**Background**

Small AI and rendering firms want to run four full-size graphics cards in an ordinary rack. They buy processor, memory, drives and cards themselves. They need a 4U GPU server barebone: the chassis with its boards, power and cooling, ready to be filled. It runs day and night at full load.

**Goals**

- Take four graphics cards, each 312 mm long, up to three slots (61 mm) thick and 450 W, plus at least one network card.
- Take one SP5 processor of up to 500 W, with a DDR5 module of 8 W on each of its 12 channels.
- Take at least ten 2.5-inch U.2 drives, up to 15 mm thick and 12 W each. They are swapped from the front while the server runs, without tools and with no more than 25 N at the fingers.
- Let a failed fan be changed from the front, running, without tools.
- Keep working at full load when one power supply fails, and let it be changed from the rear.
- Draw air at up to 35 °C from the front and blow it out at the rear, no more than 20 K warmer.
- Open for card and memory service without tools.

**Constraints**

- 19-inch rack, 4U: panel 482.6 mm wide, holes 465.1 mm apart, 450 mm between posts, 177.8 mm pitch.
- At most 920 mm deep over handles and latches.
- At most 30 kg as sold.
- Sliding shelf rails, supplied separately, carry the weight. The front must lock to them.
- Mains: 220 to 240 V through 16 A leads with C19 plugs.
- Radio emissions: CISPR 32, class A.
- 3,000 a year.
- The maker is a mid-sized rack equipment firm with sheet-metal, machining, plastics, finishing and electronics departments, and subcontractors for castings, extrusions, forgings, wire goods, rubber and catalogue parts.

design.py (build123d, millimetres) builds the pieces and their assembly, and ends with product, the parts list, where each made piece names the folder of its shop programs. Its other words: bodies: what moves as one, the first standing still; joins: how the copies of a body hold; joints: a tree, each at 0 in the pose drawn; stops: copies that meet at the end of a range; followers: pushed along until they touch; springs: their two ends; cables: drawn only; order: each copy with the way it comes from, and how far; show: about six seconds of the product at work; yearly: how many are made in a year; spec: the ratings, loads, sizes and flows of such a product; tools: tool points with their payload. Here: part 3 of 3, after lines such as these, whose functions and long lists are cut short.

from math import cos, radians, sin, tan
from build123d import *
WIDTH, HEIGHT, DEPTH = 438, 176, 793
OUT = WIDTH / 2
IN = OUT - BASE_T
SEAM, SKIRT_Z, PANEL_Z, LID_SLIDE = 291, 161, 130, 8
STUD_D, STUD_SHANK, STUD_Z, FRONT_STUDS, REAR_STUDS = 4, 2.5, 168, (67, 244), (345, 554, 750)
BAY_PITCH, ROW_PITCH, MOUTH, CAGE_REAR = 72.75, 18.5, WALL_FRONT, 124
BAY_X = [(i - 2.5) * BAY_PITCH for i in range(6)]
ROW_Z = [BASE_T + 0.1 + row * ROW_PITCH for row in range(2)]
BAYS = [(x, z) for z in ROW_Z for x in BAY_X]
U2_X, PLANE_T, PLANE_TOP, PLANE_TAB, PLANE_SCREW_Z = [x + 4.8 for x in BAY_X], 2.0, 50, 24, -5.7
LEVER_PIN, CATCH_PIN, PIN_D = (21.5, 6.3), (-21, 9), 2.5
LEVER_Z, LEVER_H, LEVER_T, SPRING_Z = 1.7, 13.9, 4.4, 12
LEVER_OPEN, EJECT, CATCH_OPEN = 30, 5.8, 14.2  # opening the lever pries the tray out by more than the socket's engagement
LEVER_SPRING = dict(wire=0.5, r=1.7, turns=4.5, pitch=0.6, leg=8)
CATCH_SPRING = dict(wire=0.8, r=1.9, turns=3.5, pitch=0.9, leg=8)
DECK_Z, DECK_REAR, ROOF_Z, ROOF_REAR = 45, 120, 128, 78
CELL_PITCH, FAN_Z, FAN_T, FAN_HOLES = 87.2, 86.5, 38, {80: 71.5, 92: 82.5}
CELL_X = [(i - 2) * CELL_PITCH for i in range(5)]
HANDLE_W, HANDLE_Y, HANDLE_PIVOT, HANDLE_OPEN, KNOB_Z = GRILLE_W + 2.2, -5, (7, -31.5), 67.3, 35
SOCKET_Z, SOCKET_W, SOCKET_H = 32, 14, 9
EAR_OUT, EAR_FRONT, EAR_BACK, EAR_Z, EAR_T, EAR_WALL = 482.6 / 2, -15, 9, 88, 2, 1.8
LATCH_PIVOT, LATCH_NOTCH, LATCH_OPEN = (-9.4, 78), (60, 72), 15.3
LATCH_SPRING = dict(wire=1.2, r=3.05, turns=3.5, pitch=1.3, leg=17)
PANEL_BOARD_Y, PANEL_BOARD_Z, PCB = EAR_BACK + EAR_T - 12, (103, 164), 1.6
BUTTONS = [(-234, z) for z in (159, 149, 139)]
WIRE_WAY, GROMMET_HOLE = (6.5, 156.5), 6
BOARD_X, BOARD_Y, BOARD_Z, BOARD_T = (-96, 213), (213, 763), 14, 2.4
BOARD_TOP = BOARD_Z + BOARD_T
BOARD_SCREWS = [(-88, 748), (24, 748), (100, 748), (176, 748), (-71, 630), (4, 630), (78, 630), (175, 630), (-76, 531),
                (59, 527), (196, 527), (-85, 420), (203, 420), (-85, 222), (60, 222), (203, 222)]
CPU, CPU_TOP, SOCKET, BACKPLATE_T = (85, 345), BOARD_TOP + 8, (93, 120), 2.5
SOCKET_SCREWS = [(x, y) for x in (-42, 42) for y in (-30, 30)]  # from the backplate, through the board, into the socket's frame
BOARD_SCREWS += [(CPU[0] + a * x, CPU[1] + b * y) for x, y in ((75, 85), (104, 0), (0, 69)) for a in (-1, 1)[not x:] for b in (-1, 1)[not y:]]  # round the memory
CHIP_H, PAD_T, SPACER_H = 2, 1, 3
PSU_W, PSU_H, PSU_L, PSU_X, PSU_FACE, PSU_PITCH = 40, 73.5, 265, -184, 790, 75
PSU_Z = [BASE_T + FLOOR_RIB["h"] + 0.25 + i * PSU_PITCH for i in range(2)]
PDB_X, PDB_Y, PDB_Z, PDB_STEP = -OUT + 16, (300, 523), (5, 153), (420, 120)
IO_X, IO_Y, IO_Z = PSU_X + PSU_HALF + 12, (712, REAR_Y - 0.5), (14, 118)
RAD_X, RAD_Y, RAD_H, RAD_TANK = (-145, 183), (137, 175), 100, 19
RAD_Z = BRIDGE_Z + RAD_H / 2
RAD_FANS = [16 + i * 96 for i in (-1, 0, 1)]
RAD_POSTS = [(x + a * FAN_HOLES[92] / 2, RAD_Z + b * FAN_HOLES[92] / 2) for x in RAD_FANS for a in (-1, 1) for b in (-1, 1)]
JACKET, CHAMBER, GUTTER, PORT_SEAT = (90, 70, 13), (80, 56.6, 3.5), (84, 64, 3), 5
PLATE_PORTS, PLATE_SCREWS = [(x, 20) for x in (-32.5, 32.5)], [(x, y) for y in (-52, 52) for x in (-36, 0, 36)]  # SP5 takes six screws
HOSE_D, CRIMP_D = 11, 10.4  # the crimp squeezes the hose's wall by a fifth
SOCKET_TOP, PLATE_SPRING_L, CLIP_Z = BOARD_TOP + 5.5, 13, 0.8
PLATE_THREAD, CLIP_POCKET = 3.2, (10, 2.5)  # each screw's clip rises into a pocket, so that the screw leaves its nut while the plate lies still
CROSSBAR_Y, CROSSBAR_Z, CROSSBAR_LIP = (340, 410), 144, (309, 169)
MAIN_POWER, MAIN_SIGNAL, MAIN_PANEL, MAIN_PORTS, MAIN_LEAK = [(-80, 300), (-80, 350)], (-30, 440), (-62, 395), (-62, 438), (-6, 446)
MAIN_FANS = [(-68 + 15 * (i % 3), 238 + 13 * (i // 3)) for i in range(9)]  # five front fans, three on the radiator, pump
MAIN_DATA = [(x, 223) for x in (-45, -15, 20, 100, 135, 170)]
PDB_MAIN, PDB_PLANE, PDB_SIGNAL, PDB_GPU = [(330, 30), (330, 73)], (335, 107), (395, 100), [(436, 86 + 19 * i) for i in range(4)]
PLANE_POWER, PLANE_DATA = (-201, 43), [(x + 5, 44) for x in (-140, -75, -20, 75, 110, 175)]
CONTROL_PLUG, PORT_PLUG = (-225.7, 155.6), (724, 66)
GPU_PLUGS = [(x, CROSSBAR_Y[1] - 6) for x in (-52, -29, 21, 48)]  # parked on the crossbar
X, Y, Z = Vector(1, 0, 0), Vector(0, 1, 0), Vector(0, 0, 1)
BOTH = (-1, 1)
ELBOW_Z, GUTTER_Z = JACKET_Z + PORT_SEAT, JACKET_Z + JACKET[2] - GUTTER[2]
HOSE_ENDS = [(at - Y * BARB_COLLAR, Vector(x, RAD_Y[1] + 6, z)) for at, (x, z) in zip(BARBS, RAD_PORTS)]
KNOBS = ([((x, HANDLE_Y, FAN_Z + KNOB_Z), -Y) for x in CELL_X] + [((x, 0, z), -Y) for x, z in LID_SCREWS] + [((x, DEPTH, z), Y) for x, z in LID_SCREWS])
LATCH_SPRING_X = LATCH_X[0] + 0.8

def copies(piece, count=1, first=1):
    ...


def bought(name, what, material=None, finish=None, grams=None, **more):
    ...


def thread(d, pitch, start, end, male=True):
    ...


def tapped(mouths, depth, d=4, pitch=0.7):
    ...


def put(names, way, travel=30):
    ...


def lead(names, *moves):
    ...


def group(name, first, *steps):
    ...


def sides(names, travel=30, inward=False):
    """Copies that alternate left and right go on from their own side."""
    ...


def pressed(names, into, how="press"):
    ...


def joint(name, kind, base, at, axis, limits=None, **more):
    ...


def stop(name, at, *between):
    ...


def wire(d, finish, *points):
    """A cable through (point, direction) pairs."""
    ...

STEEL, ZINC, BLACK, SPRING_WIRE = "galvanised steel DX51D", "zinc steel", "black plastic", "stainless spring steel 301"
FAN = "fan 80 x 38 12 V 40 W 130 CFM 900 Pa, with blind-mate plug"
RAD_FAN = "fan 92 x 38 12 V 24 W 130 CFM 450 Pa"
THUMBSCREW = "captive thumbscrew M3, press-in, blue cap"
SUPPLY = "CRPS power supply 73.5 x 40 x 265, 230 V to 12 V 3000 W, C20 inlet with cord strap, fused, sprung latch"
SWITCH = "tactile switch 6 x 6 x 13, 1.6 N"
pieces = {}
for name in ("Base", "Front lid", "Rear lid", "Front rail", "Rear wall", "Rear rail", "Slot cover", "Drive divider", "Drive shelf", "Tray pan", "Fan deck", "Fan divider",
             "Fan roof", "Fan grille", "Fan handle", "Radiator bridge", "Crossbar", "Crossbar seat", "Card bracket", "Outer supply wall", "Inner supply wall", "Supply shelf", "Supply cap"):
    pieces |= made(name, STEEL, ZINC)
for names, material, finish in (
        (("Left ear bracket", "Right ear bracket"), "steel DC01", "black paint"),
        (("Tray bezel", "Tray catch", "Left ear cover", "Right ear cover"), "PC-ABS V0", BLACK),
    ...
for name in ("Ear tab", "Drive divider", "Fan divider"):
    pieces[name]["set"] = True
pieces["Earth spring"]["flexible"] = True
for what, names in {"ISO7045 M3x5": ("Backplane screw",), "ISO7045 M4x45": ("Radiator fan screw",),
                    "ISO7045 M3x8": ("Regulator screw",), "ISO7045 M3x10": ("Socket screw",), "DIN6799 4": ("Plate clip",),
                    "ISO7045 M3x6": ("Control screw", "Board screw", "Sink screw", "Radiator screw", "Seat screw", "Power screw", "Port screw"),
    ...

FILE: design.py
for entry in (
        bought("Lid stud", "riveting stud 4 x 3, shank 2.5", "mild steel", ZINC, set=True),
        bought("Latch stop", "riveting stud 3 x 8, shank 2.5", "mild steel", ZINC, set=True),
        bought("Rail stud", "riveting keyhole stud 8 x 2.7, shank 4", "mild steel", ZINC, set=True),
        bought("Flush rivet", "steel blind rivet 3.2 x 6, countersunk 120 degrees, grip 1.5 to 3", "mild steel", ZINC, set=True),
        bought("Dome rivet", "steel blind rivet 3.2 x 6, dome, grip 0.5 to 3", "mild steel", ZINC, set=True),
        bought("Handle rivet", "shoulder rivet 3 x 1, shoulder 4 x 1.2, low dome head", "mild steel", ZINC, set=True),
        bought("Tray pin", "pin 2.5 x 17, knurled to 2.7 at one end", "stainless steel", "stainless steel"),  # drawn plain
        bought("Thumbscrew ferrule", THUMBSCREW, "mild steel", "blackened steel"),
        bought("Thumbscrew", THUMBSCREW, "mild steel", "#3b73b5 plastic", 1.5, threads=thread(3, 0.5, -1, -4.5)),
        bought("Fan screw", "thread-forming fan screw 5 x 12, wafer head", "mild steel", "nickel", threads=thread(5, -1.6, 0, -12)),
        bought("Tray screw", "thread-forming screw for plastics 2.2 x 5, pan head", "mild steel", ZINC, threads=thread(2.2, -1, 0, -5)),
        bought("Latch screw", "pan head screw M3 x 6, with locking patch", "mild steel", ZINC, threads=thread(3, 0.5, 0, -6)),
        bought("Cover screw", "knurled thumbscrew M3 x 5, head 8 x 8", "mild steel", ZINC, threads=thread(3, 0.5, 0, -5)),
        bought("Crossbar screw", "knurled thumbscrew M3 x 5, head 8 x 8", "mild steel", ZINC, threads=thread(3, 0.5, 0, -5)),
        bought("Bracket screw", "knurled thumbscrew M3 x 5, thin head 12 x 2.5", "mild steel", ZINC, threads=thread(3, 0.5, 0, -5)),
        bought("Ear nut", "hexagon nut M3 x 2.4, with locking patch", "mild steel", ZINC, threads=thread(3, 0.5, 0, 2.4, False)),
        bought("Ear screw", "thread-forming screw 3 x 12, countersunk", "mild steel", ZINC, threads=thread(3, -1.3, -1.5, -12)),
        bought("Plate screw", "captive shoulder screw M4, shoulder 5 x 19.5, grooved for an E-clip", "stainless steel", "stainless steel", threads=thread(4, 0.7, 0, -PLATE_THREAD)),
        bought("Sink spacer", "solder spacer M3 x 3, 8 across", "mild steel, tinned", "tin", threads=thread(3, 0.5, 0, SPACER_H, False)),
        bought("Fan frame", FAN, "pbt, glass-filled", BLACK, 110), bought("Fan rotor", FAN, "pbt, glass-filled", BLACK, 70), bought("Fan plug", FAN, "pbt", "dark grey plastic", 4),
        bought("Fan socket", "blind-mate panel socket, 6 poles, 12 V 5 A, snap-in, float 1", "pbt", "dark grey plastic", 3),
        bought("Radiator fan frame", RAD_FAN, "pbt, glass-filled", "dark grey plastic", 130), bought("Radiator fan rotor", RAD_FAN, "pbt, glass-filled", BLACK, 80),
        bought("Radiator", "radiator 328 x 100 x 38, copper core, with a fill plug, a 20 ml expansion bladder and a 12 V 8 W pump in its tank, 1.5 l/min 0.6 bar", "copper", "#4a4848 paint", 1300,
               threads=tapped([(x, RAD_Y[1], z) for x, z in RAD_POSTS], -Y * 9)),
        bought("Upper hose", "corrugated hose 11 x 8, EPDM lined, 16 bar", "rubber EPDM", "#c5d3de plastic", tube=HOSE_D),
        bought("Lower hose", "corrugated hose 11 x 8, EPDM lined, 16 bar", "rubber EPDM", "#c5d3de plastic", tube=HOSE_D),
        bought("Hose barb", "hose barb for a bore of 8, with a brazing socket for 8 tube", "copper", "copper"),
        bought("Hose ferrule", "crimp ferrule 11 x 12", "stainless steel", "stainless steel"),
        bought("Grommet", "split rubber grommet for a 6 mm hole, 6 x 4, 1.5 mm panel", "rubber", "black rubber", flexible=True),
        bought("Cable clip", "flat cable clip 50 x 14, self-adhesive", "pa6", "white plastic"),
        bought("Cable tie", "releasable cable tie 4.8 x 250, on a self-adhesive mount", "pa6", "white plastic"),
        bought("Leak cord", "leak-sensing cord 2.5 x 280, self-adhesive", "pe", "#d8a020 plastic"),
        bought("GPU plug", "12V-2x6 cable plug, 16 poles, coded for 450 W", "pa6", BLACK),
        bought("Power supply", SUPPLY, "steel", ZINC, 1500), bought("Supply latch", SUPPLY, "pc", "#79c987 plastic", 4, flexible=True),
        bought("Supply socket", "CRPS card-edge socket, 2 x 25, right angle, 250 A", "lcp", BLACK, 25),
        bought("Drive socket", "SFF-8639 (U.2) socket, vertical, with two hold-down pins", "lcp", BLACK, 3),
        bought("Drive lamp", "LED amber 5 mA, with light pipe 1.5 x 121", "acrylic", "clear"),
        bought("Card slot", "PCIe x16 card-edge socket, 164 poles", "lcp", BLACK, 9),
        bought("Memory socket", "DDR5 DIMM socket, 288 poles", "lcp", "#23408e plastic", 10),
        bought("Processor socket", "SP5 processor socket with frame", "lcp and steel", "steel", 190,
               threads=tapped([(x, y, SOCKET_TOP - BOARD_TOP) for x, y in PLATE_SCREWS], -Z * 5.5) + tapped([(x, y, 0) for x, y in SOCKET_SCREWS], Z * 5.5, 3, 0.5)),
        bought("Backplate", "SP5 backplate 93 x 120 x 2.5, with insulating film", "steel", "steel", 200),
        bought("Processor", "SP5 processor 500 W", "copper", "nickel", 120, prop=True),  # the buyer's
        bought("Retimer", "PCIe 5.0 x16 retimer chip 12 W", "silicon", "nickel", 2),
        bought("Regulator", "multiphase regulator module 12 V to 1.1 V 115 A, 8 W loss", "epoxy", "dark grey plastic", 10),
        bought("Retimer thermal pad", "thermal pad 23 x 9, 1.25 squeezed to 1, 6 W/mK, self-adhesive", "silicone", "grey rubber"),
        bought("Regulator thermal pad", "thermal pad 68 x 10, 1.25 squeezed to 1, 6 W/mK, self-adhesive", "silicone", "grey rubber"),
        bought("Switch body", SWITCH, "pa6", BLACK), bought("Switch button", SWITCH, "pom", "light grey plastic"),
        bought("LED", "LED 3 mm green 10 mA, on a spacer", "epoxy", "#2f8f7a plastic"),
        bought("USB socket", "USB-A socket, vertical", "steel", "#1d3f7a plastic", 2)):
    pieces |= entry

bodies, joints, stops, springs, followers = {"frame": ["Base-1"]}, [], [], [], []
# Posts, nuts, studs and ferrules that are pressed into sheet are self-clinching: the sheet flows into a groove that isn't drawn
joins = [*pressed(copies("Board post", len(BOARD_SCREWS)) + copies("Power post", 5) + copies("Ear stud", 8), "Base-1"), *pressed(copies("Rail stud", 2), "Base-1", "stake"),
         *[join for sheet in ("Base-1", "Fan deck-1") for join in pressed(copies("Drive divider", 5), sheet, "stake")],
         *[join for sheet in ("Fan deck-1", "Fan roof-1") for join in pressed(copies("Fan divider", 4), sheet, "stake")],
         *pressed(copies("Lid nut", 2), "Front rail-1"), *pressed(copies("Lid nut", 2, 3), "Rear rail-1"),
         *pressed(copies("Thumbscrew ferrule", 2, 6), "Front lid-1"), *pressed(copies("Thumbscrew ferrule", 2, 8), "Rear lid-1"),
         *pressed(copies("Fan socket", 5), "Fan roof-1", "snap"), *pressed(copies("Port post", 3), "Inner supply wall-1"),
         *pressed(copies("Radiator nut", 4) + copies("Seat nut", 4), "Radiator bridge-1"), *pressed(copies("Bracket nut", 4), "Crossbar-1"),
         *[join for n in (1, 2) for join in pressed(copies("Seat nut", 2, 2 * n + 3) + copies("Crossbar nut", 2, 2 * n - 1), f"Crossbar seat-{n}")],
         *pressed(copies("Cable clip", 3) + ["Cable tie-1"], "Crossbar-1", "glue"), ["Leak cord-1", "Plate cover-1", "glue"], *pressed(copies("Control post", 2), "Left ear bracket-1"),
         *pressed(["Plate cover-1"], "Cold plate-1", "braze"), *pressed(copies("Plate elbow", 2), "Plate cover-1", "braze"),
         *pressed(copies("Retimer thermal pad", 4), "Retimer sink-1", "glue"), *[[f"Regulator thermal pad-{n}", f"Regulator sink-{(n + 1) // 2}", "glue"] for n in range(1, 5)],
         *pressed(copies("GPU plug", 4), "Crossbar-1", "rests"),  # on their leads, until the cards are fitted
         ["Grommet-1", "Base-1", "snap"], ["Processor-1", "Processor socket-1", "rests"]]  # the socket's frame and the cold plate press it down
ON_BOARD = {"Main board-1": copies("Card slot", 6) + copies("Memory socket", 12) + copies("Retimer", 4) + copies("Regulator", 4) + copies("Sink spacer", 10) + ["Processor socket-1"],
            "Backplane-1": copies("Drive socket", 12) + copies("Drive lamp", 12), "Power board-1": copies("Supply socket", 2), "Control board-1": copies("Switch body", 3) + copies("LED", 4) + ["USB socket-1"]}
for board, parts in ON_BOARD.items():
    joins += pressed(parts, board, "solder")
for i, hose in enumerate(("Upper hose-1", "Lower hose-1")):
    joins += pressed([f"Hose barb-{i + 1}"], f"Plate elbow-{i + 1}", "braze") + pressed([f"Hose barb-{i + 1}", "Radiator-1", *copies("Hose ferrule", 2, 2 * i + 1)], hose, "crimp")

tray_steps, fan_steps, ear_steps = [], [], []
for n, (x, z) in enumerate(BAYS, 1):
    pan, bezel, lever, catch = (f"Tray {part}-{n}" for part in ("pan", "bezel", "lever", "catch"))
    pins, screws = (copies(f"Tray {part}", 2, 2 * n - 1) for part in ("pin", "screw"))
    *coils, earth = (f"{part} spring-{n}" for part in ("Lever", "Catch", "Earth"))
    tray, arm, button = (f"{part} {n}" for part in ("tray", "lever", "catch"))
    bodies |= {tray: [pan, bezel, earth, *pins, *coils, *screws], arm: [lever], button: [catch]}
    joins += pressed(pins, bezel)
    pivots = [Vector(x + a, b, z) for a, b in (LEVER_PIN, CATCH_PIN)]
    joints += [joint(tray, "slide", "frame", (x, 0, z), -Y, [0, 125], comes_out=True, after={button: CATCH_OPEN, arm: LEVER_OPEN}),
               joint(arm, "hinge", tray, pivots[0], Z, [0, LEVER_OPEN], after={button: CATCH_OPEN}, holds_by=[catch, lever]),
               joint(button, "hinge", tray, pivots[1], -Z, [0, CATCH_OPEN])]
    stops += [stop(tray, 0, bezel, f"Drive shelf-{ROW_Z.index(z) + 1}"), stop(arm, LEVER_OPEN, lever, bezel), stop(button, 0, catch, pan), stop(button, CATCH_OPEN, catch, bezel)]
    followers.append({"joint": tray, "between": [lever, (copies("Drive divider", 5) + ["Base-1"])[BAY_X.index(x)]], "pushed": True})
    springs += [{"copy": coil, "from": [body, list(at + (-leg, -r, SPRING_Z))], "to": [tray, list(at + (-leg, r, SPRING_Z + turns * pitch))]}
                for coil, body, at, (_, r, turns, pitch, leg) in zip(coils, (arm, button), pivots, (LEVER_SPRING.values(), CATCH_SPRING.values()))]
    tray_steps += [group(arm, lever, put(catch, -X)), group(tray, bezel, put(coils, -Y), put(f"@{arm}", -Y), put(pins, Z), put(pan, Y), put(earth, Y), put(screws, Y))]

UNDONE = 8 * 360  # a thumbscrew comes out of its nut, but stays captive in its ferrule and goes along with the handle or lid
for n, x in enumerate(CELL_X, 1):
    grille, handle, frame, rotor, plug, post, ferrule, knob = (f"{part}-{n}" for part in (
        "Fan grille", "Fan handle", "Fan frame", "Fan rotor", "Fan plug", "Handle post", "Thumbscrew ferrule", "Thumbscrew"))
    rivets, screws = copies("Handle rivet", 2, 2 * n - 1), copies("Fan screw", 4, 4 * n - 3)
    fan, arch, screw, wheel = (f"{part} {n}" for part in ("fan", "handle", "thumbscrew", "rotor"))
    bodies |= {fan: [grille, frame, plug, post, *rivets, *screws], arch: [handle, ferrule], screw: [knob], wheel: [rotor]}
    joins += pressed([post], grille) + pressed(rivets, grille, "stake") + pressed([ferrule], handle)
    joints += [joint(fan, "slide", "frame", (x, 0, FAN_Z), -Y, [0, 85], comes_out=True, after={screw: UNDONE, arch: HANDLE_OPEN}),
               joint(arch, "hinge", fan, (x, HANDLE_PIVOT[0], FAN_Z + HANDLE_PIVOT[1]), X, [0, HANDLE_OPEN], after={screw: UNDONE}, holds_by=[knob, post]),
               joint(screw, "screw", fan, KNOBS[n - 1][0], -Y, [0, UNDONE], pitch=0.5, comes_out=True),
               joint(wheel, "hinge", fan, (x, 0, FAN_Z), Y)]
    stops += [stop(fan, 0, grille, "Fan roof-1"), stop(arch, 0, handle, post), stop(arch, HANDLE_OPEN, handle, grille)]
    fan_steps += [group(arch, handle, put([ferrule, knob], -Y)),
                  group(fan, grille, put(post, Y), put([frame, rotor, plug], Y, 50), put(screws, -Y), put(f"@{arch}", -Y), *sides(rivets))]

for n, x in enumerate(RAD_FANS, 1):
    bodies[f"radiator rotor {n}"] = [f"Radiator fan rotor-{n}"]
    joints.append(joint(f"radiator rotor {n}", "hinge", "frame", (x, RAD_Y[1], RAD_Z), Y))

# Slid to the ends of their L-slots, the lids lift off, the rear one first; shut, their studs hold them down, not their weight
for lid, way, studs, first in (("Front lid", -Y, copies("Lid stud", 4), 6), ("Rear lid", Y, copies("Lid stud", 6, 5), 8)):
    name, screws = lid.lower(), [f"thumbscrew {first + i}" for i in (0, 1)]
    bodies[name] = [f"{lid}-1", *studs, *copies("Thumbscrew ferrule", 2, first)]
    joints.append(joint(name, "slide", "frame", (0, SEAM, STUD_Z), way, [0, LID_SLIDE], after=dict.fromkeys(screws, UNDONE), lifts_off=True))
    joins += pressed(studs, f"{lid}-1", "stake")
    stops += [stop(name, 0, f"{lid}-1", lid.replace("lid", "rail-1")), stop(name, LID_SLIDE, studs[0], "Base-1")]
    for n, screw in enumerate(screws, first):
        bodies[screw] = [f"Thumbscrew-{n}"]
        joints.append(joint(screw, "screw", "frame", KNOBS[n - 1][0], way, [0, UNDONE], pitch=0.5, comes_out=True))

for n, (s, side) in enumerate(zip(BOTH, ("Left", "Right")), 1):
    name, bracket, cover, latch = f"{side.lower()} latch", *(f"{side} {part}-1" for part in ("ear bracket", "ear cover", "rack latch"))
    bodies[name], pins = [latch], copies("Latch stop", 2, 2 * n - 1)
    joins += pressed([f"Latch post-{n}"], bracket) + pressed(pins, bracket, "stake") + pressed([f"Ear tab-{n}"], cover, "stake")
    joints.append(joint(name, "hinge", "frame", (s * OUT, *LATCH_PIVOT), -X, [0, LATCH_OPEN]))
    stops += [stop(name, at, latch, pins[0]) for at in (0, LATCH_OPEN)]
    _, r, turns, pitch, leg = LATCH_SPRING.values()
    tips = [[s * (LATCH_SPRING_X + rise), LATCH_PIVOT[0] + s * y, LATCH_PIVOT[1] - leg] for rise, y in ((0, r), (turns * pitch, -r))][::s]
    springs.append({"copy": f"Latch spring-{n}", "from": [name, tips[0]], "to": ["frame", tips[1]]})
    controls = [put(copies("Control post", 2), Y), put("@controls", -Y), put(copies("Control screw", 2), -Y)] if s < 0 else []
    ear_steps += [group(f"{side} cover", cover, put(f"Ear tab-{n}", -Y)),
                  group(f"{side} ear", bracket, put(f"Latch post-{n}", -s * X), put(pins, s * X), *controls, put(f"@{side} cover", -Y),
                        put(copies("Ear screw", 2, 2 * n - 1), Y), put(f"Latch spring-{n}", s * X), put(latch, s * X), put(f"Latch screw-{n}", s * X)),
                  put(f"@{side} ear", s * X), put(copies("Ear nut", 4, 4 * n - 3), s * X)]

for n, z in enumerate(PSU_Z, 1):
    name, latch = f"supply {n}", f"supply latch {n}"
    bodies |= {name: [f"Power supply-{n}"], latch: [f"Supply latch-{n}"]}
    joints += [joint(name, "slide", "frame", (PSU_X, PSU_FACE, z), Y, [0, 280], comes_out=True, after={latch: 2}),
               joint(latch, "slide", name, (PSU_X, PSU_FACE, z + PSU_H), -Z, [0, 2])]  # the latch is a leaf that bends at its root
    stops += [stop(name, 0, f"Power supply-{n}", f"Supply socket-{n}"), stop(latch, 2, f"Supply latch-{n}", f"Power supply-{n}")]

for n, (x, z) in enumerate(BUTTONS, 1):
    bodies[f"button {n}"] = [f"Switch button-{n}"]
    joints.append(joint(f"button {n}", "slide", "frame", (x, EAR_FRONT, z), Y, [0, 0.25]))

rivet = lambda i, count=2: copies("Flush rivet", count, 2 * i + 1)
order = [
    {"put": ["Base-1"]}, put(copies("Board post", len(BOARD_SCREWS)), -Z), put(copies("Power post", 5), -X), *sides(copies("Rail stud", 2)),
    put(copies("Ear stud", 4), X), put(copies("Ear stud", 4, 5), -X), put("Grommet-1", -X),
    group("backplane", "Backplane-1", put(ON_BOARD["Backplane-1"], -Y)),
    group("fan deck", "Fan deck-1", put(copies("Fan divider", 4), Z)), group("fan roof", "Fan roof-1", put(copies("Fan socket", 5), -Y)),
    group("front cage", "Drive shelf-1", put("Drive shelf-2", Z), put(copies("Drive divider", 5), Y, 130), put("@fan deck", Z), put("@fan roof", Z, 50),
          put("@backplane", Y, 130), put(copies("Backplane screw", 12), Y)),
    lead("@front cage", Z * 3, -Y * 140), *sides(rivet(0, 6)),
    group("power board", "Power board-1", put(ON_BOARD["Power board-1"], X)), lead("@power board", X * 10, Z * 180), put(copies("Power screw", 5), X, 45),
    group("supply cage", "Inner supply wall-1", put(copies("Port post", 3), -X), put("Supply shelf-1", -X), put("Outer supply wall-1", -X), put("Supply cap-1", Z),
          put(copies("Dome rivet", 2, 3), X), put(copies("Dome rivet", 2), -X), put("Port board-1", X), put(copies("Port screw", 3), X)),
    put("@supply cage", Z, 180), put(rivet(7, 4), -Z), put("Rear wall-1", Y, 60), put(rivet(9, 3), -Z), *sides(rivet(3)),
    group("rear rail", "Rear rail-1", put(copies("Lid nut", 2, 3), -Y)), put("@rear rail", Y), *sides(rivet(6)), put(copies("Dome rivet", 3, 5), Y),
    group("main board", "Main board-1", put(ON_BOARD["Main board-1"], Z), put(copies("Retimer thermal pad", 4) + copies("Regulator thermal pad", 4), Z),
          put(["Retimer sink-1", *copies("Regulator sink", 2)], Z), put(copies("Sink screw", 4) + copies("Regulator screw", 6), Z), put("Backplate-1", -Z), put(copies("Socket screw", 4), -Z)),
    put("@main board", Z, 180), put(copies("Board screw", len(BOARD_SCREWS)), Z), put("Processor-1", Z, 180),
    group("bridge", "Radiator bridge-1", put(copies("Radiator nut", 4), -Z), put(copies("Seat nut", 2), X), put(copies("Seat nut", 2, 3), -X)),
    put("@bridge", Z, 140), put(copies("Seat screw", 2), -X), put(copies("Seat screw", 2, 3), X),
    group("cold plate", "Cold plate-1", put("Plate cover-1", Z), put(copies("Plate elbow", 2), Z), put(copies("Hose barb", 2), -Y)),
    group("sprung plate", "@cold plate", put("Leak cord-1", Z, 50), put(copies("Plate spring", 6), Z), put(copies("Plate screw", 6), Z),
          put(copies("Plate clip", 3), -Y), put(copies("Plate clip", 3, 4), Y)),
    *[group(hose, f"{hose}-1", put(f"Hose ferrule-{n}", Y), put(f"Hose ferrule-{n + 1}", -Y)) for hose, n in (("Upper hose", 1), ("Lower hose", 3))],
    group("loop", "Radiator-1", *[put([f"Radiator fan frame-{n}", f"Radiator fan rotor-{n}"], Y) for n in (1, 2, 3)], put(copies("Radiator fan screw", 12), Y, 50),
          put("@Lower hose", Y, 50), put("@Upper hose", Y, 50), put("@sprung plate", Y, 110)),  # crimped, filled and tested on the bench
    put("@loop", Z, 170), put(copies("Radiator screw", 4), Z),
    *[group(f"crossbar seat {n}", f"Crossbar seat-{n}", put(copies("Seat nut", 2, 2 * n + 3), way), put(copies("Crossbar nut", 2, 2 * n - 1), -Z)) for n, way in ((1, X), (2, -X))],
    put(["@crossbar seat 1", "@crossbar seat 2"], Z, 60), put(copies("Seat screw", 2, 5), -X), put(copies("Seat screw", 2, 7), X),
    group("crossbar", "Crossbar-1", put(copies("Bracket nut", 4), -Z),
          put(copies("Cable clip", 3) + ["Cable tie-1"], Z)),
    put("@crossbar", Z, 60), put(copies("GPU plug", 4), Z, 40), put(copies("Crossbar screw", 4), Z),
    put(copies("Card bracket", 4), Z, 90), put(copies("Bracket screw", 4), Z),
    lead(copies("Slot cover", 14), Z * 14, -Y * 20, Z * 170), put(copies("Cover screw", 14), Z),
    group("front rail", "Front rail-1", put(copies("Lid nut", 2), Y)), put("@front rail", Z), *sides(rivet(4, 4)),
    group("controls", "Control board-1", put(copies("LED", 4) + ["USB socket-1"], -Y), *[put([f"Switch body-{n}", f"Switch button-{n}"], -Y) for n in (1, 2, 3)]),
    *ear_steps, *tray_steps, *fan_steps,
    *[put([f"@tray {first + i}" for i in range(6)], -Y, 130) for first in (1, 7)], put([f"@fan {n}" for n in range(1, 6)], -Y, 90),  # with levers and handles open
    *[put([f"Power supply-{n}", f"Supply latch-{n}"], Y, 290) for n in (1, 2)],
    group("front lid", "Front lid-1", *sides(copies("Lid stud", 4), inward=True), *[put([f"Thumbscrew ferrule-{n}", f"Thumbscrew-{n}"], -Y) for n in (6, 7)]),
    lead("@front lid", -Y * LID_SLIDE, Z * 60),
    group("rear lid", "Rear lid-1", *sides(copies("Lid stud", 6, 5), inward=True), *[put([f"Thumbscrew ferrule-{n}", f"Thumbscrew-{n}"], Y) for n in (8, 9)]),
    lead("@rear lid", Y * LID_SLIDE, Z * 60)]


def main_plug(at, high=10):
    return (*at, BOARD_TOP + high), -Z


def power_plug(at):
    return (PDB_X + BOARD_T + 12, *at), X


def plane_plug(at):
    return (at[0], CAGE_REAR + PLANE_T + 8, at[1]), Y

cables = [
    *[wire(3, "#a8384a plastic", ((x, ROOF_REAR + 7, FAN_Z + SOCKET_Z), Y), ((x - 12, 104, 104 - 3.2 * i), -X), ((-190, 106, 104 - 3.2 * i), -X), ((-205 + 3.2 * i, 135, 85), Y), ((-200 + 3.2 * i, 200, 75), Y),
           main_plug(MAIN_FANS[i])) for i, x in enumerate(CELL_X)],
    *[wire(3, "#b08a30 plastic", ((x, RAD_Y[1] + FAN_T, RAD_Z - 44), Y), ((x - 15, 226, 56 - 3.2 * i), -X), main_plug(MAIN_FANS[5 + i])) for i, x in enumerate(RAD_FANS)],
    wire(3, BLACK, ((RAD_X[0] + 9, RAD_Y[1], RAD_Z), Y), main_plug(MAIN_FANS[8])),
    *[wire(11, BLACK, power_plug(a), main_plug(b, 15)) for a, b in zip(PDB_MAIN, MAIN_POWER)],
    wire(2, "#d8a020 plastic", ((CPU[0], CPU[1] + GUTTER[1] / 2 - 2, GUTTER_Z + 2.5), Z), ((CPU[0] - 18, 400, 52), Y), ((20, 432, 48), -X), main_plug(MAIN_LEAK, 6)),
    wire(5, BLACK, power_plug(PDB_SIGNAL), ((-120, 415, 85), X), main_plug(MAIN_SIGNAL)),
    wire(7, BLACK, plane_plug(PLANE_POWER), ((-185, 200, 36), Y), ((-165, 300, 90), Y), (power_plug(PDB_PLANE)[0], -X)),
    *[wire(5, "#1f4a30 plastic", plane_plug(a), (((a[0] + b[0]) / 2, 185, 36), Y), main_plug(b, 6)) for a, b in zip(PLANE_DATA, MAIN_DATA)],
    wire(4, BLACK, ((CONTROL_PLUG[0], PANEL_BOARD_Y + 5, CONTROL_PLUG[1]), X), ((-IN, *WIRE_WAY), X), ((-203, 22, 154), Y), ((-200, 130, 140), Y), ((-150, 290, 70), Y), main_plug(MAIN_PANEL)),
    wire(6, BLACK, ((IO_X + PCB + 9, *PORT_PLUG), X), ((-140, 670, 70), -Y), ((-140, 470, 70), -Y), main_plug(MAIN_PORTS)),
    *[wire(8, BLACK, power_plug(at), ((-150 + 5 * i, 432 + 4 * i, 155), X), ((-44, 356 + 10 * i, CROSSBAR_Z + 7), X), ((102, 356 + 10 * i, CROSSBAR_Z + 7), X),
           ((172 - 9 * i, 410, CROSSBAR_Z + 9), Y), ((110, 462 - 9 * i, 151), -X), ((GPU_PLUGS[i][0] + 18, 440 - 6 * i, 151), -X), ((GPU_PLUGS[i][0], GPU_PLUGS[i][1] + 7, CROSSBAR_Z + 4), -Y)) for i, at in enumerate(PDB_GPU)]]

product = {
    "name": "4U four-GPU server barebone", "yearly": 3000,
    "pieces": pieces, "bodies": bodies, "joins": joins, "joints": joints, "stops": stops, "springs": springs, "followers": followers, "cables": cables, "order": order,
    "show": [{"move": {"button 1": 0.25}, "seconds": 0.3}, {"light": True, "seconds": 0.3},
             {"move": {f"rotor {n}": 1080 for n in range(1, 6)}, "seconds": 1, "steady": True},
             {"move": {"catch 10": CATCH_OPEN}, "seconds": 0.4}, {"move": {"lever 10": LEVER_OPEN}, "seconds": 0.6}, {"move": {"tray 10": 110}, "seconds": 1.3},
             {"move": {"tray 10": EJECT}, "seconds": 1.2}, {"move": {"lever 10": 0, "tray 10": 0}, "seconds": 0.6}, {"move": {"catch 10": 0}, "seconds": 0.3}],
    "spec": {"size": [482.6, 831, HEIGHT], "volts": 230, "watts": 3000,
             "mates": [["Right ear bracket-1", "rack 19 4U"], ["Tray pan-1", "drive 2.5 bay"], ["Fan grille-1", "fan 80 seat"], ["Inner supply wall-1", "CRPS bay"],
                       ["Slot cover-1", "PCIe bracket"]],
             "swap": {"pull": [0, -1, 0], "grip": "Tray lever-1", "release": "catch 1", "tools": False},
             "air": {"in": [0, -1, 0], "watts": 2500, "rise": 15}, "loop": {"of": "PG25", "lpm": 1.5, "bar": 1},
             "flows": [{"of": "PG25", "bar": 1, "bore": 5, **{mouth: list(ends[0] - Y * 10) for mouth, ends in zip(("out", "in"), HOSE_ENDS)}}]},
}
